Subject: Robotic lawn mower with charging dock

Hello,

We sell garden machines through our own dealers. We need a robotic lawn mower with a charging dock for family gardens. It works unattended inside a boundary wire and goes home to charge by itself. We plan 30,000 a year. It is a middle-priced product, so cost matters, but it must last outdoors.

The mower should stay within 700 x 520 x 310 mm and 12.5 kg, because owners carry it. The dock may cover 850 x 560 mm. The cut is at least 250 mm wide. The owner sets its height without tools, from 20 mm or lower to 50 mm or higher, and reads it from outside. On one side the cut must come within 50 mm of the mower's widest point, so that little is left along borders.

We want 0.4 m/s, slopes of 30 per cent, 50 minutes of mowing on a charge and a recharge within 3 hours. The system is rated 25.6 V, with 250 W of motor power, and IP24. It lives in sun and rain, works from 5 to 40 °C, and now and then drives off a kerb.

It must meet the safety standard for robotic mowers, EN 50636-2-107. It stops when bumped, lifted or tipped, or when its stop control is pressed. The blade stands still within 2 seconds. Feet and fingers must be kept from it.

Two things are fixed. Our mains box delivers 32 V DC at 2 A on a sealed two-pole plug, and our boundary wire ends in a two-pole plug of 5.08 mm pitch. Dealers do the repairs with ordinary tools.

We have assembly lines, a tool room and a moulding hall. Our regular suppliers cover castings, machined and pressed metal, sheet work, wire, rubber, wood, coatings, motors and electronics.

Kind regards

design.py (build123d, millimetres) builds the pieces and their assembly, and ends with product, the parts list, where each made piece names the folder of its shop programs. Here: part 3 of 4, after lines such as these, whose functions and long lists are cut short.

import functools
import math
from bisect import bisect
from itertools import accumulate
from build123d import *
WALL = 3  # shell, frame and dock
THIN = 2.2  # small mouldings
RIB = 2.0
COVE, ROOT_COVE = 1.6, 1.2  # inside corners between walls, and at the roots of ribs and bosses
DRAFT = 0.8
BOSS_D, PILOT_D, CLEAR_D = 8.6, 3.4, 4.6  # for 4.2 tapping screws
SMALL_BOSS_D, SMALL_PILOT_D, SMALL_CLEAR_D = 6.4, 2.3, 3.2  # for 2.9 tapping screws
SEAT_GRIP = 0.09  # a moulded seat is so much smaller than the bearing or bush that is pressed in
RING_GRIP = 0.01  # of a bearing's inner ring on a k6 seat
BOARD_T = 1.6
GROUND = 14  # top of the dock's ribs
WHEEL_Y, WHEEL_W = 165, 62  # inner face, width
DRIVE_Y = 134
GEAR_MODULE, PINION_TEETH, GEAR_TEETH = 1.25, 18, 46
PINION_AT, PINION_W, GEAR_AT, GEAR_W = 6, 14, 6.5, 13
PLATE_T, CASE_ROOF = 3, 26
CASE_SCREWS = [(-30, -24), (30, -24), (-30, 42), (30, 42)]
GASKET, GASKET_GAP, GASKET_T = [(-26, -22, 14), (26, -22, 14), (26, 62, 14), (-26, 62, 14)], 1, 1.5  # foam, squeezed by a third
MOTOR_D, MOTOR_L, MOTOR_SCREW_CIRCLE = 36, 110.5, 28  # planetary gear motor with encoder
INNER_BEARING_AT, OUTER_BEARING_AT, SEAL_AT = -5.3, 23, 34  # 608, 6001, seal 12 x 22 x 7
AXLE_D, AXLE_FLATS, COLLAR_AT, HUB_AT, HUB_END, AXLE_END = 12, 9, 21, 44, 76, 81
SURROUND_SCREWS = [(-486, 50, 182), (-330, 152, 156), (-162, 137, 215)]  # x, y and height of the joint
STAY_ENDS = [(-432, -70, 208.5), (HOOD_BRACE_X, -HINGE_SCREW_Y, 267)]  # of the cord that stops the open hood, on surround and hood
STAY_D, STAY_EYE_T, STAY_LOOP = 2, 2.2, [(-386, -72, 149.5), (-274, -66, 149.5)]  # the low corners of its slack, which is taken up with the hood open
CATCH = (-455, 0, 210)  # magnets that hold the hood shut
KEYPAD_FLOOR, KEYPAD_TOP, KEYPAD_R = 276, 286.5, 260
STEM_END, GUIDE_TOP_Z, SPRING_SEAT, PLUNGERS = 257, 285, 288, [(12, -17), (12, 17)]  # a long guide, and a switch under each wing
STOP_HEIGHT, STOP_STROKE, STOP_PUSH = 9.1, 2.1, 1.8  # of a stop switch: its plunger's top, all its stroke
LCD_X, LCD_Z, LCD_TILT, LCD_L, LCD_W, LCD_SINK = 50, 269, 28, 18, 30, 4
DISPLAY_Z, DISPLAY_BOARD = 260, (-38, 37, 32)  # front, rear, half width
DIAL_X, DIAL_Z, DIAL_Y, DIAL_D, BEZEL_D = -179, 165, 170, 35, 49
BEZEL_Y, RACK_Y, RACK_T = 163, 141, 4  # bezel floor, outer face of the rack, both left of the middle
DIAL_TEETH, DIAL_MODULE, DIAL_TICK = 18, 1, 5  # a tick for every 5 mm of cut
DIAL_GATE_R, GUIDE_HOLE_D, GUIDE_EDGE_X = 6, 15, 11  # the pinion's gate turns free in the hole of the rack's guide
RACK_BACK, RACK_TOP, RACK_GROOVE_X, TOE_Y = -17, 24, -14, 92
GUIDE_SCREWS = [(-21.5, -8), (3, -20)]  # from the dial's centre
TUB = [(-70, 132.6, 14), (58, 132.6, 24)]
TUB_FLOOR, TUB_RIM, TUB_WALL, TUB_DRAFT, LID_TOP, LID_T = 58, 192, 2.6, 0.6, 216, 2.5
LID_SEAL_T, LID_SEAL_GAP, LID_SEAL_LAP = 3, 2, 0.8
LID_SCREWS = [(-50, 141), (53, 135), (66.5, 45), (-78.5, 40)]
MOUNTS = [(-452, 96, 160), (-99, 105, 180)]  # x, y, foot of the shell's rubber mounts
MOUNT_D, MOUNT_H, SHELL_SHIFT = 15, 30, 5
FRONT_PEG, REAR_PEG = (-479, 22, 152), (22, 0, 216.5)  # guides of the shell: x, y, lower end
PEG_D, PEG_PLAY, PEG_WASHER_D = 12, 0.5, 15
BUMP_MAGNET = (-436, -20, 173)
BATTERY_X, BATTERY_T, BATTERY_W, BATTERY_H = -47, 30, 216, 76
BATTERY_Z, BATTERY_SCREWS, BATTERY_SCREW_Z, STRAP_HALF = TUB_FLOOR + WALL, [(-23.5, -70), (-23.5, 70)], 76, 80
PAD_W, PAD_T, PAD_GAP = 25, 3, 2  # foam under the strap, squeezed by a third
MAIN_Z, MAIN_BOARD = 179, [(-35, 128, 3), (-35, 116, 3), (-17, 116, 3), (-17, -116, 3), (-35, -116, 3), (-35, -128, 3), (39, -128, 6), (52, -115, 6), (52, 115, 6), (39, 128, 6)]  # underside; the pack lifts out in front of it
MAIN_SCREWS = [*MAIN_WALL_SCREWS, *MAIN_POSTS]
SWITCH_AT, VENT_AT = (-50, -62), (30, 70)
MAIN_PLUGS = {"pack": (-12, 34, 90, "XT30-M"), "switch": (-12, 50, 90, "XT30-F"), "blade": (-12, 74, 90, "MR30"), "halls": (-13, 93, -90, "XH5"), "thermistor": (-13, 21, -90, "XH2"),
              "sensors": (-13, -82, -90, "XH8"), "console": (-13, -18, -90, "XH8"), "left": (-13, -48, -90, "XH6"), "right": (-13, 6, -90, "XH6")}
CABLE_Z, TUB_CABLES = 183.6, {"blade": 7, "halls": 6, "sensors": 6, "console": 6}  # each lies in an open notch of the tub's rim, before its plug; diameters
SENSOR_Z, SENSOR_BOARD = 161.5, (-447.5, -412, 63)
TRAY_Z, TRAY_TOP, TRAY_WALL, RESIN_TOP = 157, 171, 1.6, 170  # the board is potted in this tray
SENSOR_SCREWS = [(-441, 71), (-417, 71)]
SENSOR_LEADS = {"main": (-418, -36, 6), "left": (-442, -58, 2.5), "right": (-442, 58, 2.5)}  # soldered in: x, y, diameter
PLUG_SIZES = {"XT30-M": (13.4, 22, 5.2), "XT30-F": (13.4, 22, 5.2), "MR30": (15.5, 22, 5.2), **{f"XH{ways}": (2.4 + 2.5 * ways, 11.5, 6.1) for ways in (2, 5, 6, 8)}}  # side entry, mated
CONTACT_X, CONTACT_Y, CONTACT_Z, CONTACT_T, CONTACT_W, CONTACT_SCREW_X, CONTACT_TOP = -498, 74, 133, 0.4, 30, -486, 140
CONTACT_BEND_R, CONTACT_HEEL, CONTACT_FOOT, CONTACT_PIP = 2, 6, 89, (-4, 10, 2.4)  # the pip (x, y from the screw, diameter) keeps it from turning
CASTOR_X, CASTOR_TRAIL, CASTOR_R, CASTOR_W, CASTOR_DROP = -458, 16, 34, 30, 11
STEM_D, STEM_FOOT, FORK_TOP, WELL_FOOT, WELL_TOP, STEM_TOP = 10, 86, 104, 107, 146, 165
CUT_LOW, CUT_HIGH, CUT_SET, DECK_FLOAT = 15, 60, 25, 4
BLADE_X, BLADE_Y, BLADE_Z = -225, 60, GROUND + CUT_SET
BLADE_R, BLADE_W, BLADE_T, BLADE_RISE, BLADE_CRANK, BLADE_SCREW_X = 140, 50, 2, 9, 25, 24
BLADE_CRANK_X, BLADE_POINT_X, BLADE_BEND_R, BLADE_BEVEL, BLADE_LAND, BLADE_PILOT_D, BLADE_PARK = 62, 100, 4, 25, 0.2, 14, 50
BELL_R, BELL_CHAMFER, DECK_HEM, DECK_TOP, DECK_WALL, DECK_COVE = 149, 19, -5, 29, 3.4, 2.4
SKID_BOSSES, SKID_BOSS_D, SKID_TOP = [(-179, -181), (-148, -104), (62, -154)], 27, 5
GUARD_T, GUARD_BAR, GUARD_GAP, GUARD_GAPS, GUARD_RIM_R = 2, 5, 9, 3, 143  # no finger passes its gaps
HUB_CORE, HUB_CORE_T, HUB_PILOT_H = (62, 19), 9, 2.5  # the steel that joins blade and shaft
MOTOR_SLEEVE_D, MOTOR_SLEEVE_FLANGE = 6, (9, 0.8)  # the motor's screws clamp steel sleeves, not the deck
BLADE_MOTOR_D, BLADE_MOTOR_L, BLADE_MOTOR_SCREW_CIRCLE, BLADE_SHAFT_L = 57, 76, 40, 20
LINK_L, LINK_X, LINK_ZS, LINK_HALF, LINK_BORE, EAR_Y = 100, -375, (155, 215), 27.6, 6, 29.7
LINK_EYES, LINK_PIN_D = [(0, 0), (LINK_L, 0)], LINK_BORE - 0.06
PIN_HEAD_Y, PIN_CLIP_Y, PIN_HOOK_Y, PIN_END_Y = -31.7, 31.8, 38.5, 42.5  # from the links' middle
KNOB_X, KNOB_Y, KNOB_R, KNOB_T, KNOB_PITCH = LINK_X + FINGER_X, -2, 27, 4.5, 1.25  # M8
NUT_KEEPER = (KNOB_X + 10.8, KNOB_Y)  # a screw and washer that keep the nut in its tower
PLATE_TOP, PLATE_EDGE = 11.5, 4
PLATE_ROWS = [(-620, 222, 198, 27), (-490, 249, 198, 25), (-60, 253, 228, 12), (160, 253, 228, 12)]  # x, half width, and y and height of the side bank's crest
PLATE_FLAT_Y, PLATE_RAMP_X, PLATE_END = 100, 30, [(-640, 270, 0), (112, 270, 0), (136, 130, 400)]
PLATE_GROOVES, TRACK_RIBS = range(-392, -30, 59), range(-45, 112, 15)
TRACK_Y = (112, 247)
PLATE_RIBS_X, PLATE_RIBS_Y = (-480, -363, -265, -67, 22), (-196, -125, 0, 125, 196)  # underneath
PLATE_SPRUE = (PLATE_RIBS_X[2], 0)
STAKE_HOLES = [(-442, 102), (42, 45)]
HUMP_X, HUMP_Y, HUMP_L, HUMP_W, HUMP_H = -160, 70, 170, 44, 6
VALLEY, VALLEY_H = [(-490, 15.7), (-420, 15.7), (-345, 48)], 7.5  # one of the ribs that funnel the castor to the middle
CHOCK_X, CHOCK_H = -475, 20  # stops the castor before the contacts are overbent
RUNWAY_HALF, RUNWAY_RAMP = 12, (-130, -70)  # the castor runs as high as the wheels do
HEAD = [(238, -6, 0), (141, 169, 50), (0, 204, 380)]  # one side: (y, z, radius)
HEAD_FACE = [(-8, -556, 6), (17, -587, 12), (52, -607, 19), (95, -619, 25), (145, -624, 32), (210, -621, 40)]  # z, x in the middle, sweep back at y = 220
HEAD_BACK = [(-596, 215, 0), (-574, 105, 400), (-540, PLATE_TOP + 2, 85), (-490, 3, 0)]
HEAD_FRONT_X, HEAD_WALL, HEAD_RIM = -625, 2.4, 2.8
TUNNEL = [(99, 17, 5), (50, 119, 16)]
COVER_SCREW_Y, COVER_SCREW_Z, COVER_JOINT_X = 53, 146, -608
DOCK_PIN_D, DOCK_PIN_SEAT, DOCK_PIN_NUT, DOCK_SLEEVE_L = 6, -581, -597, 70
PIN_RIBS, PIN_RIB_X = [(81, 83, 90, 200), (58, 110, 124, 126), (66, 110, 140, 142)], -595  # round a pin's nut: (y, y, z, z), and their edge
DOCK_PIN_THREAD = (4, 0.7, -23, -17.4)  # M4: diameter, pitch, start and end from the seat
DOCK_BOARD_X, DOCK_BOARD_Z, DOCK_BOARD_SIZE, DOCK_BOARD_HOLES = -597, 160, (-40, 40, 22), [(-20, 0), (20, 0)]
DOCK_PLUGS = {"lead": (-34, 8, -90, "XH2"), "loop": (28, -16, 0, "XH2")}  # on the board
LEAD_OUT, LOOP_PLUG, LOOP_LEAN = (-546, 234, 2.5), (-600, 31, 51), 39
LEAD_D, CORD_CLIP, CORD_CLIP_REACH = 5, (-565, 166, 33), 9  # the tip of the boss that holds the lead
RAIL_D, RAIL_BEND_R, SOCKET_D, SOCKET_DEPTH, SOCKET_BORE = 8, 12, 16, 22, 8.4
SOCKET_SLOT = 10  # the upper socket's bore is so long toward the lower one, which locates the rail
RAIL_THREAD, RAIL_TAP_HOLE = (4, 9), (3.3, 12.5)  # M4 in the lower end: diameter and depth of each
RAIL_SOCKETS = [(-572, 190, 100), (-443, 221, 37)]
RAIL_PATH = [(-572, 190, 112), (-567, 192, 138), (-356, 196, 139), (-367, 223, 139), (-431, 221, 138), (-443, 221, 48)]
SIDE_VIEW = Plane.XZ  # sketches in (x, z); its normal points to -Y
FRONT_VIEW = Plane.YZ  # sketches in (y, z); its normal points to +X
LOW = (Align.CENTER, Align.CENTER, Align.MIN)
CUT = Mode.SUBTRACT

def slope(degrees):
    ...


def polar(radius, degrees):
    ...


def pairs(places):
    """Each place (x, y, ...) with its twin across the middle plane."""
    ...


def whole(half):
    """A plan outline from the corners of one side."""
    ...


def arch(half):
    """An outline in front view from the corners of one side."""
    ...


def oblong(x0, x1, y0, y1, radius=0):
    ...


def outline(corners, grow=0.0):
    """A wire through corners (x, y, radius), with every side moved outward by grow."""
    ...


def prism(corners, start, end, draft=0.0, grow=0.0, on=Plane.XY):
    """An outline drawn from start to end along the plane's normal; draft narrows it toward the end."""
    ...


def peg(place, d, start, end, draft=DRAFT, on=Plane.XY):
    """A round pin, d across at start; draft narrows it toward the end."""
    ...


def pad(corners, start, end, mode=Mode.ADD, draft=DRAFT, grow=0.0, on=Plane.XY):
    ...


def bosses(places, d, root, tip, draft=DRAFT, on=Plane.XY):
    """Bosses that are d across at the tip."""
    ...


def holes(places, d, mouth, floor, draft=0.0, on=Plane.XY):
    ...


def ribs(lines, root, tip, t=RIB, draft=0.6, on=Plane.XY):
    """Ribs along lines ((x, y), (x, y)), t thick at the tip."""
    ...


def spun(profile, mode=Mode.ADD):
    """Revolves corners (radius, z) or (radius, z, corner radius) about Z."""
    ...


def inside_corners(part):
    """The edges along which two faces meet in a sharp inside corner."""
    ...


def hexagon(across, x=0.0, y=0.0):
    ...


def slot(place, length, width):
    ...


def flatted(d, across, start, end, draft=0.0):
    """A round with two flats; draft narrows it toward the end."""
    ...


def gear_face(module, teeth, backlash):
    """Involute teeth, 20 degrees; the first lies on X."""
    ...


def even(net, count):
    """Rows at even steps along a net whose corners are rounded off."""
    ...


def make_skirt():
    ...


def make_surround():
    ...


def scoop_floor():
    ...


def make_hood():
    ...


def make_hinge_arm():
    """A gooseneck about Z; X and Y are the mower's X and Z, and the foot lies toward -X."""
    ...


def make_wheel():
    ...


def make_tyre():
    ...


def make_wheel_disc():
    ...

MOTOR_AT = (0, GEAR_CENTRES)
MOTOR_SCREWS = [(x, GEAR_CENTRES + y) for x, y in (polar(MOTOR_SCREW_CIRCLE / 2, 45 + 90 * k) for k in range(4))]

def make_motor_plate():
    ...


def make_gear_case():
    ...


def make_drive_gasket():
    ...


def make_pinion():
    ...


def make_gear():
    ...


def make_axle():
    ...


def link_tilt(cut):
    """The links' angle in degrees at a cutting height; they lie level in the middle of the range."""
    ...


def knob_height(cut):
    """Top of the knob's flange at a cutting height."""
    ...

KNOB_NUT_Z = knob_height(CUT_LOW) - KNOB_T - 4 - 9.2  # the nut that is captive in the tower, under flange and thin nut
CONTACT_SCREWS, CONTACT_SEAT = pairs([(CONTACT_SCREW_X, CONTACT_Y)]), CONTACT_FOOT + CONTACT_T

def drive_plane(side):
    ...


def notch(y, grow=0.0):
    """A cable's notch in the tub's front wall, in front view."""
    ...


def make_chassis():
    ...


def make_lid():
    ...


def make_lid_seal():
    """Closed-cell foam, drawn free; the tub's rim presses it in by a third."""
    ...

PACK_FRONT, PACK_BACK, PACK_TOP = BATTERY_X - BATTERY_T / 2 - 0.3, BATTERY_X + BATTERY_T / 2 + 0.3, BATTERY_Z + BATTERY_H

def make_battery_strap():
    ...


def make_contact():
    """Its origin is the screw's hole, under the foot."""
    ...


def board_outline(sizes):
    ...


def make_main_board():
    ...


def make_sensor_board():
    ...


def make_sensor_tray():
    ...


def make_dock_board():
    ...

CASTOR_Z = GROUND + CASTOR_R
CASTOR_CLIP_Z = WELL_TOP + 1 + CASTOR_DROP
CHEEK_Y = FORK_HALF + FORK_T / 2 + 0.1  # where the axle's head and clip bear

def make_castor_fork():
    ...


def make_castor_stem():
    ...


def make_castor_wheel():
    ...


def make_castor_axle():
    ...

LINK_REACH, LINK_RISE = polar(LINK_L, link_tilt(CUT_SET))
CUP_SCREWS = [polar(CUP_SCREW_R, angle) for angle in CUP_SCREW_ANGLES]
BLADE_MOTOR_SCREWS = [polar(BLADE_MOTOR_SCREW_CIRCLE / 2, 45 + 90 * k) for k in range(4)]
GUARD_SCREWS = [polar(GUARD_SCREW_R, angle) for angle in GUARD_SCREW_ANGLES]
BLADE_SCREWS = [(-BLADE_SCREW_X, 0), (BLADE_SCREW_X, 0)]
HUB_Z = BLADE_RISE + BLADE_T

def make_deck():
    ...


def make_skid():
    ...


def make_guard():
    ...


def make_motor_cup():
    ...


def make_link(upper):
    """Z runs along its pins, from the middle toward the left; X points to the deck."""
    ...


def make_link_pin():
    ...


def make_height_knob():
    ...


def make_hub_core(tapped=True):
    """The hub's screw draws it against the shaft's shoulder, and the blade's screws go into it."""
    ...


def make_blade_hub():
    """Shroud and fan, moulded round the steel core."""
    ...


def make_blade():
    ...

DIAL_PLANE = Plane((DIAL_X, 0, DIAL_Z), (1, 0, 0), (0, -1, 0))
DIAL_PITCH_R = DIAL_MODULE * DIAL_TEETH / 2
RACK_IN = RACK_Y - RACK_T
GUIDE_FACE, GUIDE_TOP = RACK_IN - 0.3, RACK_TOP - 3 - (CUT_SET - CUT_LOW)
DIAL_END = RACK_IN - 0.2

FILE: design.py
def make_dial():
    r = DIAL_D / 2
    with BuildPart() as dial:
        spun([(0, DIAL_Y), (r - 0.1, DIAL_Y, 0.8), (r, BEZEL_Y + 0.3), (r - 1.8, BEZEL_Y + 0.3), (r - 1.9, DIAL_Y - THIN), (0, DIAL_Y - THIN)])
        bosses([(0, 0)], 7.7, DIAL_Y - 1, RACK_Y, 0.56)
        add(flatted(7.6, 6.4, DIAL_END, RACK_Y))
        holes([(0, 0)], 2.9, DIAL_END, DIAL_Y - THIN - 2, 0.5)  # for a 3.5 tapping screw
        for cut in range(CUT_LOW, CUT_HIGH + 1, DIAL_TICK):
            with Locations(Rot(0, 0, math.degrees((cut - CUT_SET) / DIAL_PITCH_R))):
                pad(oblong(r - (7 if cut % 15 == 0 else 5), r - 2, -0.45, 0.45), DIAL_Y - 0.4, DIAL_Y, CUT, 0)
    return dial.part


def make_dial_pinion():
    with BuildPart() as pinion:
        extrude(Plane.XY.offset(DIAL_END) * gear_face(DIAL_MODULE, DIAL_TEETH, 0.2), RACK_Y - DIAL_END, dir=(0, 0, 1))
        add(flatted(7.7, 6.5, DIAL_END, RACK_Y), mode=CUT)
    return pinion.part


def make_rack():
    pitch, foot, root = math.pi * DIAL_MODULE, BLADE_Z + DECK_TOP - DIAL_Z, -DIAL_PITCH_R - 1.25 * DIAL_MODULE
    tip, flank = -DIAL_PITCH_R + DIAL_MODULE, slope(20) * DIAL_MODULE
    with BuildPart() as rack:
        pad(oblong(RACK_BACK, root, foot, RACK_TOP), RACK_IN, RACK_Y, draft=0)
        with Locations(*[(0, (k + 0.5) * pitch) for k in range(-16, 5)]):
            half = pitch / 4 - 0.1
            pad([(root, -half - 1.25 * flank, 0), (tip, -half + flank, 0), (tip, half - flank, 0), (root, half + 1.25 * flank, 0)], RACK_IN, RACK_Y, draft=0)
        pad(oblong(RACK_GROOVE_X - 1.25, RACK_GROOVE_X + 1.25, foot + 8, RACK_TOP - 3), RACK_IN, RACK_IN + 2, CUT, 0)
        pad(oblong(RACK_BACK, root, RACK_TOP - 3, RACK_TOP), RACK_IN, RACK_IN - 2.6, draft=0)  # stop
        pad(oblong(RACK_BACK, root, foot, foot + 3.6, 1), RACK_IN, TOE_Y, draft=0.56)  # the toe that lies on the deck
    return rack.part


def make_rack_guide():
    with BuildPart() as guide:
        pad(oblong(-26, GUIDE_EDGE_X, -25, GUIDE_TOP, 3), GUIDE_FACE, GUIDE_FACE - THIN, draft=1)
        ribs([((RACK_GROOVE_X, -24), (RACK_GROOVE_X, GUIDE_TOP - 0.1))], GUIDE_FACE, RACK_IN + 1.7, 2, 1)
        holes([(0, 0)], GUIDE_HOLE_D, GUIDE_FACE, GUIDE_FACE - THIN)
        holes(GUIDE_SCREWS, SMALL_CLEAR_D, GUIDE_FACE, GUIDE_FACE - THIN)
    return guide.part


def coil(d, wire, length):
    with BuildPart() as spring:
        spun([(d / 2 - wire, 0), (d / 2, 0), (d / 2, length), (d / 2 - wire, length)])
    return spring.part


SPRING_ENDS = [Vector(LINK_X, BLADE_Y + PIN_HOOK_Y, LINK_ZS[1]), Vector(LINK_X + LINK_REACH, BLADE_Y + PIN_HOOK_Y, LINK_ZS[0] + LINK_RISE)]
BALANCE_SPRING = (10, 1.2, round((SPRING_ENDS[1] - SPRING_ENDS[0]).length - LINK_PIN_D, 2))  # outside, wire, fitted length
BUTTON_SPRING = (15, 1.2, SPRING_SEAT - KEYPAD_FLOOR)


def make_balance_spring():
    return coil(*BALANCE_SPRING)


def make_button_spring():
    return coil(*BUTTON_SPRING)


# ================================================================ Dock
@functools.cache
def behind_face(sink=0.0):
    """All that lies behind the head's front face, sink further in."""
    sections = []
    for row in even([[(x + sweep * 1.4, -260, z), (x, 0, z), (x + sweep * 1.4, 260, z)] for z, x, sweep in HEAD_FACE], 16):
        a, b, c = (p + Vector(sink, 0, 0) for p in row)
        corners = [c, Vector(200, 260, c.Z), Vector(200, -260, a.Z), a]
        sections.append(Wire([Edge.make_bezier(a, b * 2 - (a + c) / 2, c), *[Edge.make_line(p, q) for p, q in zip(corners, corners[1:])]]))
    return Solid.make_loft(sections)

def before_back(sink=0.0):
    """All that lies in front of the head's back wall, sink further in."""
    return prism([*HEAD_BACK, (HEAD_BACK[-1][0], -20, 0), (-700, -20, 0), (-700, HEAD_BACK[0][1], 0)], -300, 300, grow=-sink, on=SIDE_VIEW)


def head_room():
    return prism(arch(HEAD), HEAD_FRONT_X, -440, 0.6, -HEAD_WALL, FRONT_VIEW) & before_back(WALL)


def plate_form(sink=0.0, inset=None):
    """The plate's mound: flat in the middle, with a bank along each side and a ramp at the entry."""
    inset = sink if inset is None else inset
    section = lambda edge, crest, high: arch([(edge - inset + 0.7, -9, 0), (edge - inset, PLATE_EDGE - sink * 0.6, 0), (crest - sink / 4, high - sink, 25), (PLATE_FLAT_Y, PLATE_TOP - sink, 0)])
    mound = Solid.make_loft([FRONT_VIEW.offset(x) * outline(section(*row)) for x, *row in PLATE_ROWS], ruled=True)
    ramp = prism([(-640, -12, 0), (170, -12, 0), (170, 1, 0), (PLATE_RAMP_X - 60, PLATE_TOP + 5.5, 0), (-640, 60, 0)], -300, 300, grow=-sink, on=SIDE_VIEW)
    return mound & ramp & prism(whole(PLATE_END), -10, 40, 3, -inset)


def humps(sink=0.0):
    """Two low banks that turn the mower toward the middle, and the castor's runway between them."""
    lens = [(HUMP_X - HUMP_L / 2, 0, 4), (HUMP_X, -HUMP_W * 0.6, 120), (HUMP_X + HUMP_L / 2, 0, 4), (HUMP_X, HUMP_W * 0.6, 120)]
    ridge = [(HUMP_X - HUMP_L / 2 - 40, 0, 0), (HUMP_X + HUMP_L / 2 + 40, 0, 0), (HUMP_X + HUMP_L / 2 + 40, PLATE_TOP - 4.5, 0), (HUMP_X, PLATE_TOP + HUMP_H + 2.5, 600), (HUMP_X - HUMP_L / 2 - 40, PLATE_TOP - 4.5, 0)]
    banks = [prism([(x, y + side * HUMP_Y, r) for x, y, r in lens], 4, 24, 2, -sink) & prism(ridge, -150, 150, grow=-sink, on=SIDE_VIEW) for side in (-1, 1)]
    top, foot = RUNWAY_RAMP
    ramp = [(CHOCK_X - 9, 0, 0), (foot + 9, 0, 0), (foot + 9, PLATE_TOP - 1, 0), (top, GROUND, 0), (CHOCK_X - 9, GROUND, 0)]
    return [*banks, prism(oblong(CHOCK_X + 4, foot, -RUNWAY_HALF, RUNWAY_HALF, 5), 4, 24, 2, -sink) & prism(ramp, -150, 150, grow=-sink, on=SIDE_VIEW)]


COVER_SCREWS = [(side * COVER_SCREW_Y, COVER_SCREW_Z) for side in (-1, 1)]
DOCK_PINS = [(side * CONTACT_Y, CONTACT_Z) for side in (-1, 1)]
DOCK_BOARD_SCREWS = [(y, DOCK_BOARD_Z + z) for y, z in DOCK_BOARD_HOLES]
LOOP_SLOT = [(x, y - DOCK_PLUGS["loop"][0], r) for x, y, r in whole([(-606, 4, 3.5), (-570, 6.5, 0)])]  # way for the loop's cable through the tunnel's roof


def make_dock_plate():
    (high_x, high_y, high_z), (low_x, low_y, low_z) = RAIL_SOCKETS
    high, low, stakes = pairs([(high_x, high_y)]), pairs([(low_x, low_y)]), pairs(STAKE_HOLES)
    with BuildPart() as plate:
        add([prism(arch(HEAD), HEAD_FRONT_X - 5, -440, -0.6, on=FRONT_VIEW) & before_back(), plate_form()])
        bosses(high, SOCKET_D, high_z - 48, high_z)  # sockets of the rails
        bosses(low, SOCKET_D, 4, low_z)
        for side in (-1, 1):
            gusset = [(side * low_y, 5, 0), (side * low_y, low_z - 1, 0), (side * (low_y - 28), low_z - 9, 0), (side * (low_y - 31), 5, 0)]
            add(prism(gusset, -600, 0, on=FRONT_VIEW) & prism(oblong(low_x - 1.2, low_x + 1.2, -260, 260), low_z, 4, -0.6))
        add(behind_face(), mode=Mode.INTERSECT)
        # The room behind the cover
        inside = [peg(place, BOSS_D, COVER_JOINT_X, -575, -0.6, FRONT_VIEW) for place in COVER_SCREWS]
        inside += [peg(place, SMALL_BOSS_D, DOCK_BOARD_X, -575, -0.6, FRONT_VIEW) for place in DOCK_BOARD_SCREWS]
        inside += [peg(place, d, x, -570, -0.6, FRONT_VIEW) for place in DOCK_PINS for d, x in ((15, DOCK_PIN_SEAT - 4), (11, DOCK_PIN_NUT + 0.1))] + [peg(CORD_CLIP[1:], SMALL_BOSS_D, CORD_CLIP[0], -540, -0.6, FRONT_VIEW)]
        inside += [prism(oblong(side * y0, side * y1, z0, z1), PIN_RIB_X, -560, -0.6, on=FRONT_VIEW) for y0, y1, z0, z1 in PIN_RIBS for side in (-1, 1)]
        add(head_room().cut(*inside), mode=CUT)
        pad(oblong(-700, 200, -300, 300), 0, -60, CUT, 0)
        pad(arch(TUNNEL), -640, -520, CUT, 0, -2, FRONT_VIEW)
        for upper, lower in zip(high, low):
            pad(slot((0, 0), SOCKET_SLOT, SOCKET_BORE), high_z - SOCKET_DEPTH, high_z, CUT, 0, on=Plane(upper, Vector(lower) - Vector(upper), (0, 0, 1)))
        holes(high, RAIL_D - 1.2, high_z - SOCKET_DEPTH, high_z - 50, 0.6)  # drains
        holes(low, SOCKET_BORE, low_z, low_z - SOCKET_DEPTH)
        holes(COVER_SCREWS, PILOT_D, COVER_JOINT_X, COVER_JOINT_X + 21, 0.5, FRONT_VIEW)
        holes(DOCK_BOARD_SCREWS, SMALL_PILOT_D, DOCK_BOARD_X, DOCK_BOARD_X + 9.5, on=FRONT_VIEW)
        holes([CORD_CLIP[1:]], SMALL_PILOT_D, CORD_CLIP[0], CORD_CLIP[0] + 9, on=FRONT_VIEW)
        holes(DOCK_PINS, DOCK_PIN_D - SEAT_GRIP, DOCK_PIN_NUT, -570, on=FRONT_VIEW)
        for y, z in DOCK_PINS:  # seats of the pins' collars
            pad([(y - 5.3, z - 5.3, 5), (y + 5.3, z - 5.3, 5), (y + 6, z + 12, 0), (y - 6, z + 12, 0)], DOCK_PIN_SEAT, -570, CUT, 0, on=FRONT_VIEW)
        x = LEAD_OUT[0]
        pad([(x - 3.4, -1, 0), (x + 3.4, -1, 0), (x + 2.6, 5.3, 2.2), (x - 2.6, 5.3, 2.2)], -LEAD_OUT[1] - 12, -LEAD_OUT[1] + 14, CUT, 0, on=SIDE_VIEW)  # way out for the lead
        holes(stakes, 12, 4, -1)
        holes(stakes, 22, 2.8, 20, -3)
        add(humps())
        for side in (-1, 1):
            pad([*[(x, side * y, 0) for x, y in VALLEY], *[(x, side * (y + RIB), 0) for x, y in VALLEY[::-1]]], PLATE_TOP + VALLEY_H, PLATE_TOP - 1, draft=-0.6)
        half = VALLEY[0][1] + 1
        ribs([((CHOCK_X, -half), (CHOCK_X, half)), *[((CHOCK_X - 12, y), (CHOCK_X, y)) for y in (-9, 0, 9)]], PLATE_TOP - 1, PLATE_TOP + CHOCK_H, 2.4)
        # Hollow and ribbed underneath
        standing = [prism(oblong(x - 0.8, x + 0.8, -260, 260), 0, 26, -DRAFT) for x in PLATE_RIBS_X] + [prism(oblong(-480, 22, y - 0.8, y + 0.8), 0, 26, -DRAFT) for y in PLATE_RIBS_Y]
        standing += [peg(PLATE_SPRUE, 5.6, 0, 16, -DRAFT)] + [peg(place, 27, 0, 16, -3) for place in stakes] + [peg(place, SOCKET_D - 2, low_z - SOCKET_DEPTH - WALL, 30, -DRAFT) for place in low]
        add(plate_form(WALL).fuse(*humps(WALL)).cut(*standing), mode=CUT)
        holes(low, 4.5, low_z - SOCKET_DEPTH, 0)  # for the rails' screws
        holes(low, 9.4, low_z - SOCKET_DEPTH - WALL, 0, -DRAFT)
        add(Part([prism(oblong(x - 1, x + 1, -260, 260), PLATE_EDGE - 1, 30) for x in PLATE_GROOVES]).cut(plate_form(0.8), *humps()), mode=CUT)
        tracks = [prism(slot((0, 0), TRACK_Y[1] - TRACK_Y[0], 3), GROUND, 1, -3, on=Plane((x, side * sum(TRACK_Y) / 2, 0), (0, 1, 0), (0, 0, 1))) for x in TRACK_RIBS for side in (-1, 1)]
        add((Part(tracks) & plate_form(PLATE_TOP - GROUND, 0)) - plate_form(1))
    return plate.part


def make_dock_cover():
    edge, back = -HEAD_RIM, HEAD_FRONT_X + 60
    cups = [peg(place, 13.4, COVER_JOINT_X, HEAD_FRONT_X - 5, -DRAFT, FRONT_VIEW) for place in COVER_SCREWS]
    with BuildPart() as cover:
        add(prism(arch(HEAD), HEAD_FRONT_X - 5, back + 20, 0.6, edge, FRONT_VIEW) - behind_face(WALL + 0.2))
        add(prism(arch(TUNNEL), HEAD_FRONT_X, -532, 2, WALL + 0.5, FRONT_VIEW) & before_back(WALL + 0.3))
        add(cups)
        add(behind_face(), mode=Mode.INTERSECT)
        fillet(inside_corners(cover.part), ROOT_COVE)
        add(peg((0, 0.5), 9, -577, -565, -2, FRONT_VIEW))  # arch for the boundary wire
        holes([(0, 0.5)], 5, -578, -555, 1, FRONT_VIEW)
        pad(arch(TUNNEL), HEAD_FRONT_X - 2, -530, CUT, 2, 0.8, FRONT_VIEW)
        pad(oblong(-700, 200, -300, 300), 0.5, -60, CUT, 0)
        add([peg(place, 9, COVER_JOINT_X - WALL, HEAD_FRONT_X - 5, -DRAFT, FRONT_VIEW) for place in COVER_SCREWS], mode=CUT)
        holes(COVER_SCREWS, CLEAR_D, COVER_JOINT_X, HEAD_FRONT_X, on=FRONT_VIEW)
        pad(LOOP_SLOT, 105, 130, CUT, 0)
    return cover.part


def make_dock_pin():
    """Z runs from its collar's seat toward the mower. The nut clamps washer and terminal against the shank's shoulder, so no plastic lies in that joint."""
    r, length, shoulder, tail = DOCK_PIN_D / 2, CONTACT_X + 0.3 - DOCK_PIN_SEAT, DOCK_PIN_NUT - DOCK_PIN_SEAT, DOCK_PIN_THREAD[2]
    with BuildPart() as pin:
        spun([(0, tail), (1.5, tail), (2, tail + 0.5), (2, shoulder), (r, shoulder), (r, 0), (5, 0, 0.3), (5, 2, 0.5), (r, 2), (r, length, 2), (0, length)])
    return pin.part


def rail_points(side):
    ends = [(x, y, z - SOCKET_DEPTH) for x, y, z in RAIL_SOCKETS]
    return [Vector(x, side * y, z) for x, y, z in (ends[0], *RAIL_PATH, ends[1])]


def make_rail(side):
    with BuildPart() as rail:
        with BuildLine() as path:
            FilletPolyline(*rail_points(side), radius=RAIL_BEND_R)
        with BuildSketch(Plane(rail_points(side)[0])):
            Circle(RAIL_D / 2)
        sweep(path=path.wire())
        end = rail_points(side)[-1]
        for d, depth in (RAIL_THREAD, RAIL_TAP_HOLE):
            holes([tuple(end)], d, end.Z, end.Z + depth)
    return rail.part


# ================================================================ Bought parts; most lie inside the covers
def make_screw(d, length, head_d, head_h, tapping=False):
    """Pan head with a cross recess."""
    r, point = d / 2, 0.8 * d if tapping else 0.12 * d
    with BuildPart() as screw:
        spun([(0, -length), (0.1 * d if tapping else r - point, -length), (r, point - length), (r, 0), (head_d / 2, 0), (head_d / 2, head_h, head_h / 2), (0, head_h)])
        with Locations((0, 0, head_h)), PolarLocations(0, 2, 0, 180):
            Box(d, 0.22 * d, 1.2 * head_h, mode=CUT)
    return screw.part


def make_cap_screw(d, length, head_d, key):
    with BuildPart() as screw:
        spun([(0, -length), (0.4 * d, -length), (d / 2, 0.1 * d - length), (d / 2, 0), (head_d / 2, 0), (head_d / 2, d, 0.5), (0, d)])
        pad(hexagon(key), d, 0.45 * d, CUT, 0)
    return screw.part


def hexagon_head(across, high):
    corner = across / math.sqrt(3)
    spun([(0, 0), (across / 2, 0), (corner, across / 16), (corner, high - across / 16), (across / 2, high), (0, high)])
    pad(hexagon(across), 0, high, Mode.INTERSECT, 0)


def make_bolt(d, length, across, high):
    with BuildPart() as bolt:
        hexagon_head(across, high)
        spun([(0, -length), (d / 2 - 0.6, -length), (d / 2, 0.6 - length), (d / 2, 0), (0, 0)])
    return bolt.part


def make_nut(d, across, high, collar=0.0):
    with BuildPart() as nut:
        hexagon_head(across, high)
        if collar:
            spun([(0, high), (0.47 * across, high), (0.47 * across, high + collar, 1), (0, high + collar)])
        holes([(0, 0)], d, 0, high + collar)
    return nut.part


def make_ring(bore, d, high, inner_r=0.0, outer_r=0.0):
    """A washer, a shim, a disc magnet, or one ring of a ball bearing with its rounded edges."""
    with BuildPart() as ring:
        spun([(bore / 2, 0, inner_r), (d / 2, 0, outer_r), (d / 2, high, outer_r), (bore / 2, high, inner_r)])
    return ring.part


def make_e_clip(groove, d, t):
    """It opens toward +X."""
    with BuildPart() as clip:
        spun([(groove / 2, 0), (d / 2, 0), (d / 2, t), (groove / 2, t)])
        pad(oblong(0, d, -0.42 * groove, 0.42 * groove), 0, t, CUT, 0)
        holes([polar(0.42 * groove, angle) for angle in (-115, 115)], 0.6 * groove, 0, t)
    return clip.part


def make_circlip():
    with BuildPart() as ring:
        with BuildSketch():
            with Locations((0, 0.4)):
                Circle(7.2)
            with Locations((0, -6.5)):
                RectangleRounded(10, 4.6, 1)
            Circle(5.75, mode=CUT)
            Rectangle(3.3, 12, align=(Align.CENTER, Align.MAX), mode=CUT)
            with Locations((-3.3, -7), (3.3, -7)):
                Circle(0.85, mode=CUT)
        extrude(amount=1)
    return ring.part


def make_shaft_seal():
    with BuildPart() as seal:
        spun([(10.6, 0), (11, 0.7), (11, 6.3), (10.6, 7), (9.7, 7), (9.6, 2), (8.1, 2), (8.4, 6.2), (7.6, 6.6), (6, 5), (7.4, 2), (7.5, 1.2), (6, 0.7), (6, 0.3), (7.5, 0)])
    return seal.part


def make_bush():
    with BuildPart() as bush:
        spun([(5.02, -9), (5.6, -9), (6, -8.2), (6, 0), (9, 0), (9, 1), (5.02, 1)])
    return bush.part


def make_gear_motor():
    with BuildPart() as motor:
        r = MOTOR_D / 2
        spun([(4.1, 2.5), (11, 2.5), (11, 0), (r, 0, 0.4), (r, -39.5), (r - 0.5, -39.5), (r - 0.5, -40.5), (r - 0.1, -40.5), (r - 0.1, 14 - MOTOR_L, 1), (16, 14 - MOTOR_L), (16, -MOTOR_L, 1), (0, -MOTOR_L), (0, -7), (4.1, -7)])
        pad(oblong(-7.5, 7.5, -9.7, -4.7), -MOTOR_L, -MOTOR_L - 4.5, draft=0)  # six-way plug of motor and encoder
        holes([polar(MOTOR_SCREW_CIRCLE / 2, 45 + 90 * k) for k in range(4)], 3, 0, -7)
    return motor.part


def make_motor_shaft(start, flat_from):
    with BuildPart() as shaft:
        spun([(0, start), (4, start), (4, 19.6), (3.6, 20), (0, 20)])
        pad(oblong(3, 5, -4, 4), flat_from, 20, CUT, 0)
    return shaft.part


def make_blade_motor():
    """Its flange lies on z = 0, its shaft points to +Z."""
    r = BLADE_MOTOR_D / 2
    with BuildPart() as motor:
        spun([(5.2, 2), (12.5, 2), (12.5, 0), (r, 0, 1), (r, -12), (r - 0.6, -12), (r - 0.6, -58), (r, -58), (r, -BLADE_MOTOR_L, 3), (0, -BLADE_MOTOR_L),
              (0, -68), (11, -68), (11, -60), (15.5, -60), (15.5, -10), (11, -10), (11, -2), (5.2, -2)])
        holes(BLADE_MOTOR_SCREWS, 4, 0, -8)
    return motor.part


def make_blade_rotor():
    shoulder = DECK_TOP - HUB_Z - HUB_CORE_T
    with BuildPart() as rotor:
        spun([(0, -67.9), (10.95, -67.9), (10.95, -61), (4, -61), (4, -56), (15, -56), (15, -14), (4, -14), (4, -9), (10.95, -9), (10.95, -2.1), (5, -2.1), (5, shoulder), (4, shoulder), (4, BLADE_SHAFT_L - 0.4), (3.6, BLADE_SHAFT_L), (0, BLADE_SHAFT_L)])  # bearings, magnets, shaft
        pad(oblong(3, 5, -4, 4), shoulder, BLADE_SHAFT_L, CUT, 0)
        holes([(0, 0)], 4, BLADE_SHAFT_L, BLADE_SHAFT_L - 10)
    return rotor.part


def make_battery():
    with BuildPart() as pack:
        Box(BATTERY_T, BATTERY_W, BATTERY_H, align=LOW)
        fillet(pack.edges().filter_by(Axis.Z), 12)
        fillet(pack.edges().group_by(Axis.Z)[0], 1.5)  # the sleeve is shrunk over the cells' rounded ends
        holes([(side * (BATTERY_T / 2 + 2.5), 26.5 * k) for side in (-1, 1) for k in range(-3, 4)], 9, 4, BATTERY_H - 8)  # the sleeve sinks between the cells
    return pack.part


def make_battery_pad():
    with BuildPart() as tape:
        Box(PAD_W, 2 * STRAP_HALF - 10, PAD_T, align=LOW)
    return tape.part


def make_mount_plate():
    with BuildPart() as plate:
        spun([(2, 0), (MOUNT_D / 2 - 0.3, 0), (MOUNT_D / 2 - 0.3, 1.5), (3.1, 1.5), (3.1, 7), (0, 7), (0, 6), (2, 6)])
    return plate.part


def make_mount_rubber():
    with BuildPart() as rubber:
        spun([(3.1, 1.5), (MOUNT_D / 2, 1.5), (MOUNT_D / 2 - 2, MOUNT_H / 2, 40), (MOUNT_D / 2, MOUNT_H - 1.5), (3.1, MOUNT_H - 1.5), (3.1, MOUNT_H - 7), (0, MOUNT_H - 7), (0, 7), (3.1, 7)])
    return rubber.part


def make_grommet(bore):
    """It is slit, goes round its cable and slides down into a notch, where the lid's seal holds it. The cable stretches its bore by 1 mm."""
    outside, inside = TUB[0][0] - 0.02, TUB[0][0] + TUB_WALL + 0.2
    with BuildPart() as grommet:
        pad(notch(0), outside, inside, draft=0, on=FRONT_VIEW)
        for face, way in ((outside, -1), (inside, 1)):
            add(prism(notch(0, 2), face, face + way, on=FRONT_VIEW) & prism(oblong(-90, 0, -20, 20), 0, TUB_RIM - 3.3))
        holes([(0, CABLE_Z)], bore, outside - 1, inside + 1, on=FRONT_VIEW)
    return grommet.part


def make_motor_sleeve():
    d, t = MOTOR_SLEEVE_FLANGE
    with BuildPart() as sleeve:
        spun([(2.15, -t), (d / 2, -t), (d / 2, 0), (MOTOR_SLEEVE_D / 2, 0), (MOTOR_SLEEVE_D / 2, DECK_WALL), (2.15, DECK_WALL)])
    return sleeve.part


def make_resin():
    """What stands over the sensor board; the board's parts and the resin under it are not drawn"""
    with BuildPart() as resin:
        add(prism(board_outline(SENSOR_BOARD), SENSOR_Z, RESIN_TOP, -0.6, 0.1) & prism(oblong(-600, 0, -99, 99), SENSOR_Z + BOARD_T, RESIN_TOP))
        for x, y, d in SENSOR_LEADS.values():
            holes([(x, y)], d, SENSOR_Z, RESIN_TOP)
    return resin.part


def make_vent():
    with BuildPart() as vent:
        spun([(0, 3), (7, 3, 1.5), (7, 0), (4.95, 0), (4.95, -LID_T), (5.35, -LID_T), (4.6, -LID_T - 3), (3.9, -LID_T - 3), (3.9, 2), (0, 2)])
        for x, y in ((6, 1.2), (1.2, 6)):  # slots between four sprung legs
            pad(oblong(-x, x, -y, y), 0, -9, CUT, 0)
    return vent.part


def make_cord_clip():
    """X runs along its screw, from the face that it lies on; the loop lies toward +Y."""
    r = LEAD_D / 2 + 1.2
    with BuildPart() as clip:
        pad(oblong(-2.4, 0, -4.5, CORD_CLIP_REACH), -4.75, 4.75, draft=0)
        add(peg((-r, CORD_CLIP_REACH), 2 * r, -4.75, 4.75, 0))
        holes([(-r, CORD_CLIP_REACH)], LEAD_D, -5, 5)
        holes([(0, 0)], SMALL_CLEAR_D, -3, 0, on=FRONT_VIEW)
    return clip.part


def make_switch_body():
    with BuildPart() as body:
        spun([(0, 2.2), (13, 2.2, 1), (13, 0), (11.35, 0), (11.35, -17), (0, -17)])
        for side in (-1, 1):  # sprung wings
            pad([(side * x, z, 0) for x, z in ((10.5, -LID_T), (12.2, -LID_T), (11.2, -16), (10.5, -16))], -2.5, 2.5, draft=0, on=SIDE_VIEW)
            pad(oblong(-3.15, 3.15, side * 3.5 - 0.4, side * 3.5 + 0.4), -17, -25, draft=0)
        Sphere(9.7, mode=CUT)
    return body.part


def make_switch_rocker():
    with BuildPart() as rocker:
        Sphere(9.6, rotation=(0, 90, 0))
        pad([(-12, 2, 0), (0, 2, 0), (12, 6.4, 0), (12, -5, 0), (-12, -5, 0)], -12, 12, Mode.INTERSECT, 0, on=FRONT_VIEW)
    return rocker.part


def make_microswitch():
    """Its origin lies on the board, under the plunger."""
    with BuildPart() as case:
        pad(oblong(-8.15, 5.15, -2.65, 2.65, 0.4), 0, 6.5, draft=0)
        holes([(0, 0)], 2.3, 6.5, STOP_HEIGHT - 4 - STOP_STROKE)
    return case.part


def make_plug(kind):
    """A side-entry header with its keyed plug in it; the lead runs along Y."""
    length, width, high = PLUG_SIZES[kind]
    with BuildPart() as plug:
        Box(length, width, high, align=LOW)
        pad(oblong(-length / 2 + 2, length / 2 - 2, width / 2 - 0.8, width / 2), high, 0.6 * high, CUT, 0)
    return plug.part


def make_ring_terminal(hole):
    """Its barrel points to +X."""
    with BuildPart() as terminal:
        spun([(hole / 2, 0), (hole / 2 + 1.4, 0), (hole / 2 + 1.4, 0.7), (hole / 2, 0.7)])
        pad(oblong(hole / 2 + 0.5, 8, -1.6, 1.6), 0, 0.7, draft=0)
        add(peg((0, 2.05), 4, 7, 16, 0, FRONT_VIEW))
    return terminal.part


STAY_EYES = [Pos(*STAY_ENDS[0]), Pos(*STAY_ENDS[1]) * Rot(0, 180, 0)]


def make_stay():
    """It hangs slack between the spliced eyes at its ends."""
    r = (SMALL_CLEAR_D + STAY_EYE_T) / 2 - 0.1
    low, high = ([(place * Pos(along, 0, STAY_EYE_T / 2)).position for along in (0, r, 26)] for place in STAY_EYES)
    with BuildPart() as cord:
        with BuildLine() as path:
            FilletPolyline(*low[1:], *STAY_LOOP, *high[:0:-1], radius=10)
        with BuildSketch(Plane(low[1], z_dir=(1, 0, 0))):
            Circle(STAY_D / 2)
        sweep(path=path.wire())
        with Locations(low[0], high[0]):
            Torus(r, STAY_EYE_T / 2, rotation=(0, 0, 90))
    return cord.part


def make_lcd():
    with BuildPart() as lcd:
        pad(oblong(-LCD_L / 2 - 1, LCD_L / 2 - 3, -LCD_W / 2, LCD_W / 2), 0, -2.6, draft=0)
    return lcd.part


def make_loop_plug():
    with BuildPart() as plug:
        pad(oblong(-7.5, 7.5, -5.5, 5.5, 0.6), 0, 10, draft=0)
        pad(oblong(-9.5, 9.5, -5.5, 5.5, 0.6), 10, 12, draft=0)
        holes([(-1, -2.5), (-1, 2.5)], 3, 0, 6)
    return plug.part


def make_loop_socket():
    with BuildPart() as socket:
        pad(oblong(-8.5, 8.5, -6.5, 6.5, 3), 12, 38, draft=2)
        spun([(0, 38), *[corner for k in range(4) for corner in ((4.2, 38 + 3 * k), (4.2, 39.2 + 3 * k), (6 - 0.3 * k, 39.2 + 3 * k), (6 - 0.3 * k, 41 + 3 * k))], (0, 50)])  # bend relief
    return socket.part


def make_lead_plug():
    with BuildPart() as plug:
        spun([(0, 0), (3.5, 0), (4.5, 12), (7, 14), (7, 38, 1), (5, 38), (5, 46), (0, 46)])
    return plug.part


# ================================================================ Where the pieces stand
UP, DOWN, AFT, FORE, LEFT, RIGHT = (0, 0, 1), (0, 0, -1), (1, 0, 0), (-1, 0, 0), (0, -1, 0), (0, 1, 0)
SIDES = (-1, 1)  # left, right
FLIP = Rot(180, 0, 0)
DRIVES = [drive_plane(side).location for side in SIDES]
WHEELS = [drive * Pos(0, 0, WHEEL_Y - DRIVE_Y) for drive in DRIVES]
MOTORS = [drive * Pos(*MOTOR_AT) for drive in DRIVES]
IN_MESH = Rot(0, 0, 180 / PINION_TEETH)
CASTOR = Pos(CASTOR_X, 0, 0)
CASTOR_WHEEL = Pos(CASTOR_X + CASTOR_TRAIL, 0, CASTOR_Z) * Rot(-90, 0, 0)
DECK = Pos(BLADE_X, BLADE_Y, BLADE_Z)
BLADE = DECK * Rot(0, 0, BLADE_PARK)
LINKS = [Pos(LINK_X, BLADE_Y, z) * Rot(90, 0, 0) * Rot(0, 0, link_tilt(CUT_SET)) for z in LINK_ZS]
PIVOTS = [(LINK_X, BLADE_Y, z) for z in LINK_ZS] + [(LINK_X + LINK_REACH, BLADE_Y, z + LINK_RISE) for z in LINK_ZS]
KNOB = Pos(KNOB_X, KNOB_Y, knob_height(CUT_SET))
KNOB_LIFT = knob_height(CUT_HIGH) - knob_height(CUT_SET)
DIAL = DIAL_PLANE.location
SCOOP = scoop_floor().location
DOCK_BOARD = Plane((DOCK_BOARD_X, 0, DOCK_BOARD_Z), LEFT, FORE).location
SWITCH = Pos(*SWITCH_AT, LID_TOP) * Rot(0, 0, 90)
LOOP_END = Pos(*LOOP_PLUG) * Rot(LOOP_LEAN, 0, 0)
LEAD_END = Vector(-600, 345, 7)
SPRING_WAY = (SPRING_ENDS[1] - SPRING_ENDS[0]).normalized()
DISPLAY_TOP, SENSOR_TOP, MAIN_TOP = DISPLAY_Z + BOARD_T, SENSOR_Z + BOARD_T, MAIN_Z + BOARD_T


def facing(place, way):
    return Plane(place, z_dir=way).location


def plug_place(board, x, y, angle, kind):
    return board * Pos(x, y, BOARD_T) * Rot(0, 0, angle)


def copies(name, *numbers):
    return [f"{name}-{n}" for n in numbers or (1,)]


def run(name, count):
    return copies(name, *range(1, count + 1))


def put(names, way=None, travel=30):
    names = [names] if isinstance(names, str) else names
    return {"put": names, "from": list(way), "travel": travel} if way else {"put": names}


def group(name, steps, way, travel):
    return [{"group": name, "steps": steps}, put("@" + name, way, travel)]


def cable(d, finish, *legs):
    """Each leg is a body with its stops (x, y, z, heading)."""
    return {"d": d, "finish": finish, "through": [[body, [x, y, z], list(way)] for body, *stops in legs for x, y, z, way in stops]}


def drive_order(n, side):
    out, back, four = (0, side, 0), (0, -side, 0), range(4 * n - 3, 4 * n + 1)
    one = lambda *names: [f"{name}-{n}" for name in names]
    case = [put(one("Gear case")), put(one("Axle bearing outer ring", "Axle bearing inner ring"), back, 30), put(one("Axle"), back, 90), put(one("Axle seal"), out, 50), put(one("Gear wheel"), back, 30)]
    unit = [put(one("Motor plate")), put(one("Journal bearing outer ring", "Journal bearing inner ring"), out, 15), put(one("Gear motor", "Gear motor shaft"), back, 25), put(copies("Gear motor screw", *four), out, 12),
            put(one("Pinion"), out, 20), *group(f"gear case {n}", case, out, 30), put(one("Drive gasket"), back, 120)]
    return [*group(f"drive {n}", unit, out, 120), put(copies("Drive screw", *four), out, 45)]


def wheel_order(n, side):
    out, tyre = (0, side, 0), {"put": [f"Tyre-{n}"], "in_place": "poured"}  # injected over the wheel
    return [*group(f"wheel {n}", [put(f"Wheel-{n}"), tyre], out, 70), put(f"Wheel shim-{n}", out, 10), put(f"Circlip-{n}", out, 10), put(f"Wheel disc-{n}", out, 20)]


if __name__ == "__main__":
    tapping_38, tapping_19, tapping_16, tapping_13 = (make_screw(4.2, length, 8, 3.5, True) for length in (38, 19, 16, 13))
    tapping_small, m3x8, m4x8, m4x10 = make_screw(2.9, 9.5, 5.5, 2.4, True), make_screw(3, 8, 5.6, 2.4), make_screw(4, 8, 8, 3.1), make_screw(4, 10, 8, 3.1)
    outer_608, inner_608, outer_6001, inner_6001 = make_ring(12.6, 22, 7, 0, 0.4), make_ring(8 - RING_GRIP, 12.5, 7, 0.4), make_ring(17.2, 28, 8, 0, 0.4), make_ring(12 - RING_GRIP, 17.1, 8, 0.4)
    magnet, grommet, bush, mount_plate, mount_rubber = make_ring(0, 6, 3), make_grommet(6), make_bush(), make_mount_plate(), make_mount_rubber()
    lock_nut, m3_nut, m4_nut, tapping_35 = make_nut(8, 13, 6.8, 2.4), make_nut(3, 5.5, 2.4), make_nut(4, 7, 3.2), make_screw(3.5, 13, 6.65, 2.9, True)
    m4_washer, m3_terminal, m4_terminal, pin_clip, blade_screw = make_ring(4.3, 9, 0.8), make_ring_terminal(3.2), make_ring_terminal(4.3), make_e_clip(5, 11, 0.7), make_cap_screw(6, 10, 10, 5)
    plugs, wide_washer = {kind: make_plug(kind) for kind in PLUG_SIZES}, make_ring(3.2, 9, 0.8)
    motor_plate, gear_case, gasket, pinion, gear, axle = make_motor_plate(), make_gear_case(), make_drive_gasket(), make_pinion(), make_gear(), make_axle()
    gear_motor, motor_shaft, shaft_seal, wheel_shim, circlip, castor_shim = make_gear_motor(), make_motor_shaft(-7, 5), make_shaft_seal(), make_ring(12, 18, 0.5), make_circlip(), make_ring(8, 14, 0.5)
    wheel, tyre, wheel_disc, hinge_arm, link_pin, contact, dock_pin = make_wheel(), make_tyre(), make_wheel_disc(), make_hinge_arm(), make_link_pin(), make_contact(), make_dock_pin()
    main_plugs = {name: plug_place(Pos(0, 0, MAIN_Z), *place) * plugs[place[3]] for name, place in MAIN_PLUGS.items()}
    motor_sleeve, stop_switch, stop_plunger = make_motor_sleeve(), make_microswitch(), make_ring(0, 2.2, 4)
    blade_shaft = BLADE * Pos(0, 0, DECK_TOP) * FLIP

    assembly = Compound(children=[
        Location() * make_dock_plate(),  # Dock plate-1
        Location() * make_dock_cover(),  # Dock cover-1
        *[facing((COVER_JOINT_X - WALL, y, z), FORE) * tapping_19 for y, z in COVER_SCREWS],  # Cover screw
        Location() * make_rail(-1),  # Left rail-1
        Location() * make_rail(1),  # Right rail-1
        *[Pos(rail_points(side)[-1] - (0, 0, WALL)) * FLIP * m4x10 for side in SIDES],  # Rail screw
        *[facing((DOCK_PIN_SEAT, y, z), AFT) * dock_pin for y, z in DOCK_PINS],  # Charging pin
        *[facing((DOCK_PIN_SEAT + 2, y, z), AFT) * make_ring(DOCK_PIN_D - 0.2, DOCK_PIN_D + 1, DOCK_SLEEVE_L) for y, z in DOCK_PINS],  # Pin sleeve
        *[facing((DOCK_PIN_NUT, y, z), FORE) * m4_washer for y, z in DOCK_PINS],  # Pin washer
        *[Plane((DOCK_PIN_NUT - 0.8, y, z), (0, -y, 0), FORE).location * m4_terminal for y, z in DOCK_PINS],  # Pin terminal
        *[facing((DOCK_PIN_NUT - 1.5, y, z), FORE) * m4_nut for y, z in DOCK_PINS],  # Pin nut
        DOCK_BOARD * make_dock_board(),  # Dock board-1
        *[plug_place(DOCK_BOARD, *place) * plugs[place[3]] for place in DOCK_PLUGS.values()],  # Dock board plug
        *[facing((DOCK_BOARD_X - BOARD_T, y, z), FORE) * tapping_small for y, z in DOCK_BOARD_SCREWS],  # Dock board screw
        Pos(*CORD_CLIP) * make_cord_clip(),  # Cord clip-1
        facing(Vector(CORD_CLIP) - (2.4, 0, 0), FORE) * tapping_small,  # Cord clip screw-1
        LOOP_END * make_loop_plug(),  # Boundary wire plug-1
        LOOP_END * make_loop_socket(),  # Boundary wire socket-1
        facing(LEAD_END, (-0.3, 1, 0)) * make_lead_plug(),  # Supply plug-1

        Location() * make_chassis(),  # Chassis-1
        Location() * make_lid(),  # Lid-1
        Pos(0, 0, TUB_RIM + LID_SEAL_GAP - LID_SEAL_T) * make_lid_seal(),  # Lid seal-1
        *[Pos(x, y, TUB_RIM + 3) * tapping_16 for x, y in pairs(LID_SCREWS)],  # Lid screw
        *[Pos(0, MAIN_PLUGS[name][1]) * grommet for name in ("halls", "sensors", "console")],  # Cable grommet
        Pos(0, MAIN_PLUGS["blade"][1]) * make_grommet(TUB_CABLES["blade"]),  # Motor cable grommet-1
        Pos(*VENT_AT, LID_TOP) * make_vent(),  # Vent-1
        SWITCH * make_switch_body(),  # Safety switch-1
        SWITCH * make_switch_rocker(),  # Safety switch rocker-1
        Pos(0, 0, MAIN_Z) * make_main_board(),  # Main board-1
        *[Pos(x, y, MAIN_TOP) * tapping_small for x, y in pairs(MAIN_SCREWS)],  # Main board screw
        main_plugs["pack"],  # Battery plug-1
        main_plugs["blade"],  # Blade motor plug-1
        main_plugs["switch"],  # Safety switch plug-1
        main_plugs["halls"],  # Five-way plug-1
        main_plugs["thermistor"],  # Two-way plug-1
        *[main_plugs[name] for name in ("left", "right")],  # Six-way plug
        *[main_plugs[name] for name in ("sensors", "console")],  # Eight-way plug
        Pos(BATTERY_X, 0, BATTERY_Z) * make_battery(),  # Battery-1
        Location() * make_battery_strap(),  # Battery strap-1
        Pos(BATTERY_X, 0, PACK_TOP) * make_battery_pad(),  # Battery pad-1
        *[Pos(x, y, BATTERY_SCREW_Z + THIN) * tapping_13 for x, y in BATTERY_SCREWS],  # Strap screw
        Pos(0, 0, SENSOR_Z) * make_sensor_board(),  # Sensor board-1
        Location() * make_sensor_tray(),  # Sensor tray-1
        Location() * make_resin(),  # Sensor resin-1

        *[Pos(x, y, TRAY_Z + 2) * tapping_small for x, y in pairs(SENSOR_SCREWS)],  # Sensor board screw
        *[Pos(x, y, CONTACT_FOOT) * contact for x, y in CONTACT_SCREWS],  # Charging contact
        *[Pos(x, y, CONTACT_FOOT) * FLIP * m3_terminal for x, y in CONTACT_SCREWS],  # Contact terminal
        *[Pos(x, y, CONTACT_FOOT - 0.7) * FLIP * tapping_small for x, y in CONTACT_SCREWS],  # Contact screw

        *[drive * motor_plate for drive in DRIVES],  # Motor plate
        *[drive * gear_case for drive in DRIVES],  # Gear case
        *[drive * Pos(0, 0, -(GASKET_GAP + GASKET_T) / 2) * gasket for drive in DRIVES],  # Drive gasket
        *[drive * Pos(x, y, CASE_ROOF) * tapping_38 for drive in DRIVES for x, y in CASE_SCREWS],  # Drive screw
        *[motor * gear_motor for motor in MOTORS],  # Gear motor
        *[motor * IN_MESH * motor_shaft for motor in MOTORS],  # Gear motor shaft
        *[drive * Pos(x, y, PLATE_T) * m3x8 for drive in DRIVES for x, y in MOTOR_SCREWS],  # Gear motor screw
        *[motor * IN_MESH * Pos(0, 0, PINION_AT) * pinion for motor in MOTORS],  # Pinion
        *[drive * gear for drive in DRIVES],  # Gear wheel
        *[drive * axle for drive in DRIVES],  # Axle
        *[drive * Pos(0, 0, INNER_BEARING_AT) * outer_608 for drive in DRIVES],  # Journal bearing outer ring
        *[drive * Pos(0, 0, INNER_BEARING_AT) * inner_608 for drive in DRIVES],  # Journal bearing inner ring
        *[drive * Pos(0, 0, OUTER_BEARING_AT) * outer_6001 for drive in DRIVES],  # Axle bearing outer ring
        *[drive * Pos(0, 0, OUTER_BEARING_AT) * inner_6001 for drive in DRIVES],  # Axle bearing inner ring
        *[drive * Pos(0, 0, SEAL_AT + 7) * FLIP * shaft_seal for drive in DRIVES],  # Axle seal
        *[place * wheel for place in WHEELS],  # Wheel
        *[place * tyre for place in WHEELS],  # Tyre
        *[place * wheel_disc for place in WHEELS],  # Wheel disc
        *[drive * Pos(0, 0, HUB_END) * wheel_shim for drive in DRIVES],  # Wheel shim
        *[drive * Pos(0, 0, HUB_END + 0.6) * Rot(0, 0, 90) * circlip for drive in DRIVES],  # Circlip

        *[place * bush for place in (CASTOR * Pos(0, 0, WELL_TOP), CASTOR * Pos(0, 0, WELL_FOOT) * FLIP)],  # Castor bush
        CASTOR * make_castor_fork(),  # Castor fork-1
        CASTOR * make_castor_stem(),  # Castor stem-1
        CASTOR * Pos(0, 0, CASTOR_CLIP_Z) * make_e_clip(8, 16, 1),  # Stem clip-1
        CASTOR * Pos(0, 0, STEM_TOP - 3) * magnet,  # Lift magnet-1
        CASTOR_WHEEL * make_castor_wheel(),  # Castor wheel-1
        *[CASTOR_WHEEL * Pos(0, 0, side * (CASTOR_W / 2 - 2.5) - 3.5) * outer_608 for side in SIDES],  # Castor bearing outer ring
        *[CASTOR_WHEEL * Pos(0, 0, side * (CASTOR_W / 2 - 2.5) - 3.5) * inner_608 for side in SIDES],  # Castor bearing inner ring
        *[CASTOR_WHEEL * Pos(0, 0, side * (CASTOR_W / 2 + 1.3) - 0.25) * castor_shim for side in SIDES],  # Castor shim
        CASTOR_WHEEL * Pos(0, 0, -CHEEK_Y) * make_castor_axle(),  # Castor axle-1
        CASTOR_WHEEL * Pos(0, 0, CHEEK_Y + 0.05) * Rot(0, 0, -90) * make_e_clip(7, 14, 0.9),  # Axle clip-1

        DECK * make_deck(),  # Deck-1
        DECK * make_skid(),  # Skid-1
        *[DECK * Pos(x, y, SKID_TOP + 1 - WALL) * FLIP * tapping_16 for x, y in SKID_BOSSES],  # Skid screw
        DECK * make_motor_cup(),  # Motor cup-1
        *[DECK * Pos(x, y, DECK_TOP + 3) * tapping_13 for x, y in CUP_SCREWS],  # Cup screw
        DECK * Pos(0, 0, DECK_HEM - GUARD_T) * make_guard(),  # Blade guard-1
        *[DECK * Pos(x, y, DECK_HEM - GUARD_T) * FLIP * tapping_35 for x, y in GUARD_SCREWS],  # Guard screw
        DECK * Pos(0, 0, DECK_TOP) * FLIP * make_blade_motor(),  # Blade motor-1
        blade_shaft * make_blade_rotor(),  # Blade motor rotor-1
        *[DECK * Pos(x, y, DECK_TOP - DECK_WALL) * motor_sleeve for x, y in BLADE_MOTOR_SCREWS],  # Motor sleeve
        *[DECK * Pos(x, y, DECK_TOP - DECK_WALL - MOTOR_SLEEVE_FLANGE[1]) * FLIP * m4x10 for x, y in BLADE_MOTOR_SCREWS],  # Blade motor screw
        BLADE * make_blade_hub(),  # Blade hub-1
        BLADE * make_hub_core(),  # Hub core-1
        BLADE * Pos(0, 0, HUB_Z - HUB_PILOT_H) * FLIP * make_ring(4.3, 12, 1),  # Hub washer-1
        BLADE * Pos(0, 0, HUB_Z - HUB_PILOT_H - 1) * FLIP * m4x10,  # Hub screw-1
        BLADE * make_blade(),  # Blade-1
        *[BLADE * Pos(x, y, BLADE_RISE) * FLIP * blade_screw for x, y in BLADE_SCREWS],  # Blade screw
        LINKS[0] * make_link(False),  # Lower link-1
        LINKS[1] * make_link(True),  # Upper link-1
        *[Pos(x, y + PIN_HEAD_Y, z) * Rot(-90, 0, 0) * link_pin for x, y, z in PIVOTS],  # Link pin
        *[Pos(x, y + PIN_CLIP_Y + 0.05, z) * Rot(-90, 0, 0) * Rot(0, 0, 90) * pin_clip for x, y, z in PIVOTS],  # Link pin clip
        facing(SPRING_ENDS[0] + SPRING_WAY * (LINK_PIN_D / 2), SPRING_WAY) * make_balance_spring(),  # Balance spring-1
        KNOB * make_height_knob(),  # Height knob-1
        KNOB * make_bolt(8, 50, 13, 5.3),  # Height screw-1
        KNOB * Pos(0, 0, -KNOB_T - 4) * make_nut(8, 13, 4),  # Knob nut-1
        Pos(KNOB_X, KNOB_Y, KNOB_NUT_Z) * lock_nut,  # Tower nut-1
        Pos(*NUT_KEEPER, KNOB_NUT_Z + 7) * wide_washer,  # Keeper washer-1
        Pos(*NUT_KEEPER, KNOB_NUT_Z + 7.8) * tapping_small,  # Keeper screw-1
        Pos(KNOB_X, KNOB_Y, KNOB_NUT_Z - WALL - KNOB_LIFT) * FLIP * lock_nut,  # Stop nut-1

        *[Pos(*place) * mount_plate for place in pairs(MOUNTS)],  # Mount foot
        *[Pos(*place) * mount_rubber for place in pairs(MOUNTS)],  # Mount rubber
        *[Pos(x, y, z + MOUNT_H) * FLIP * mount_plate for x, y, z in pairs(MOUNTS)],  # Mount head
        *[Pos(x, y, z - WALL) * FLIP * m4x8 for x, y, z in pairs(MOUNTS)],  # Mount foot screw
        *[Pos(x, y, z + MOUNT_H + WALL) * m4x8 for x, y, z in pairs(MOUNTS)],  # Mount head screw
        *[Pos(*place) * FLIP * make_ring(5.3, PEG_WASHER_D, 1) for place in pairs([FRONT_PEG])],  # Peg washer
        *[Pos(x, y, z - 1) * FLIP * tapping_13 for x, y, z in pairs([FRONT_PEG])],  # Peg screw
        Location() * make_skirt(),  # Skirt-1
        Location() * make_surround(),  # Surround-1
        *[Pos(x, y, z + WALL) * tapping_16 for x, y, z in pairs(SURROUND_SCREWS)],  # Surround screw
        Pos(*BUMP_MAGNET) * magnet,  # Bump magnet-1
        *[Pos(*CATCH) * turn * magnet for turn in (FLIP, Location())],  # Catch magnet
        Location() * make_hood(),  # Hood-1
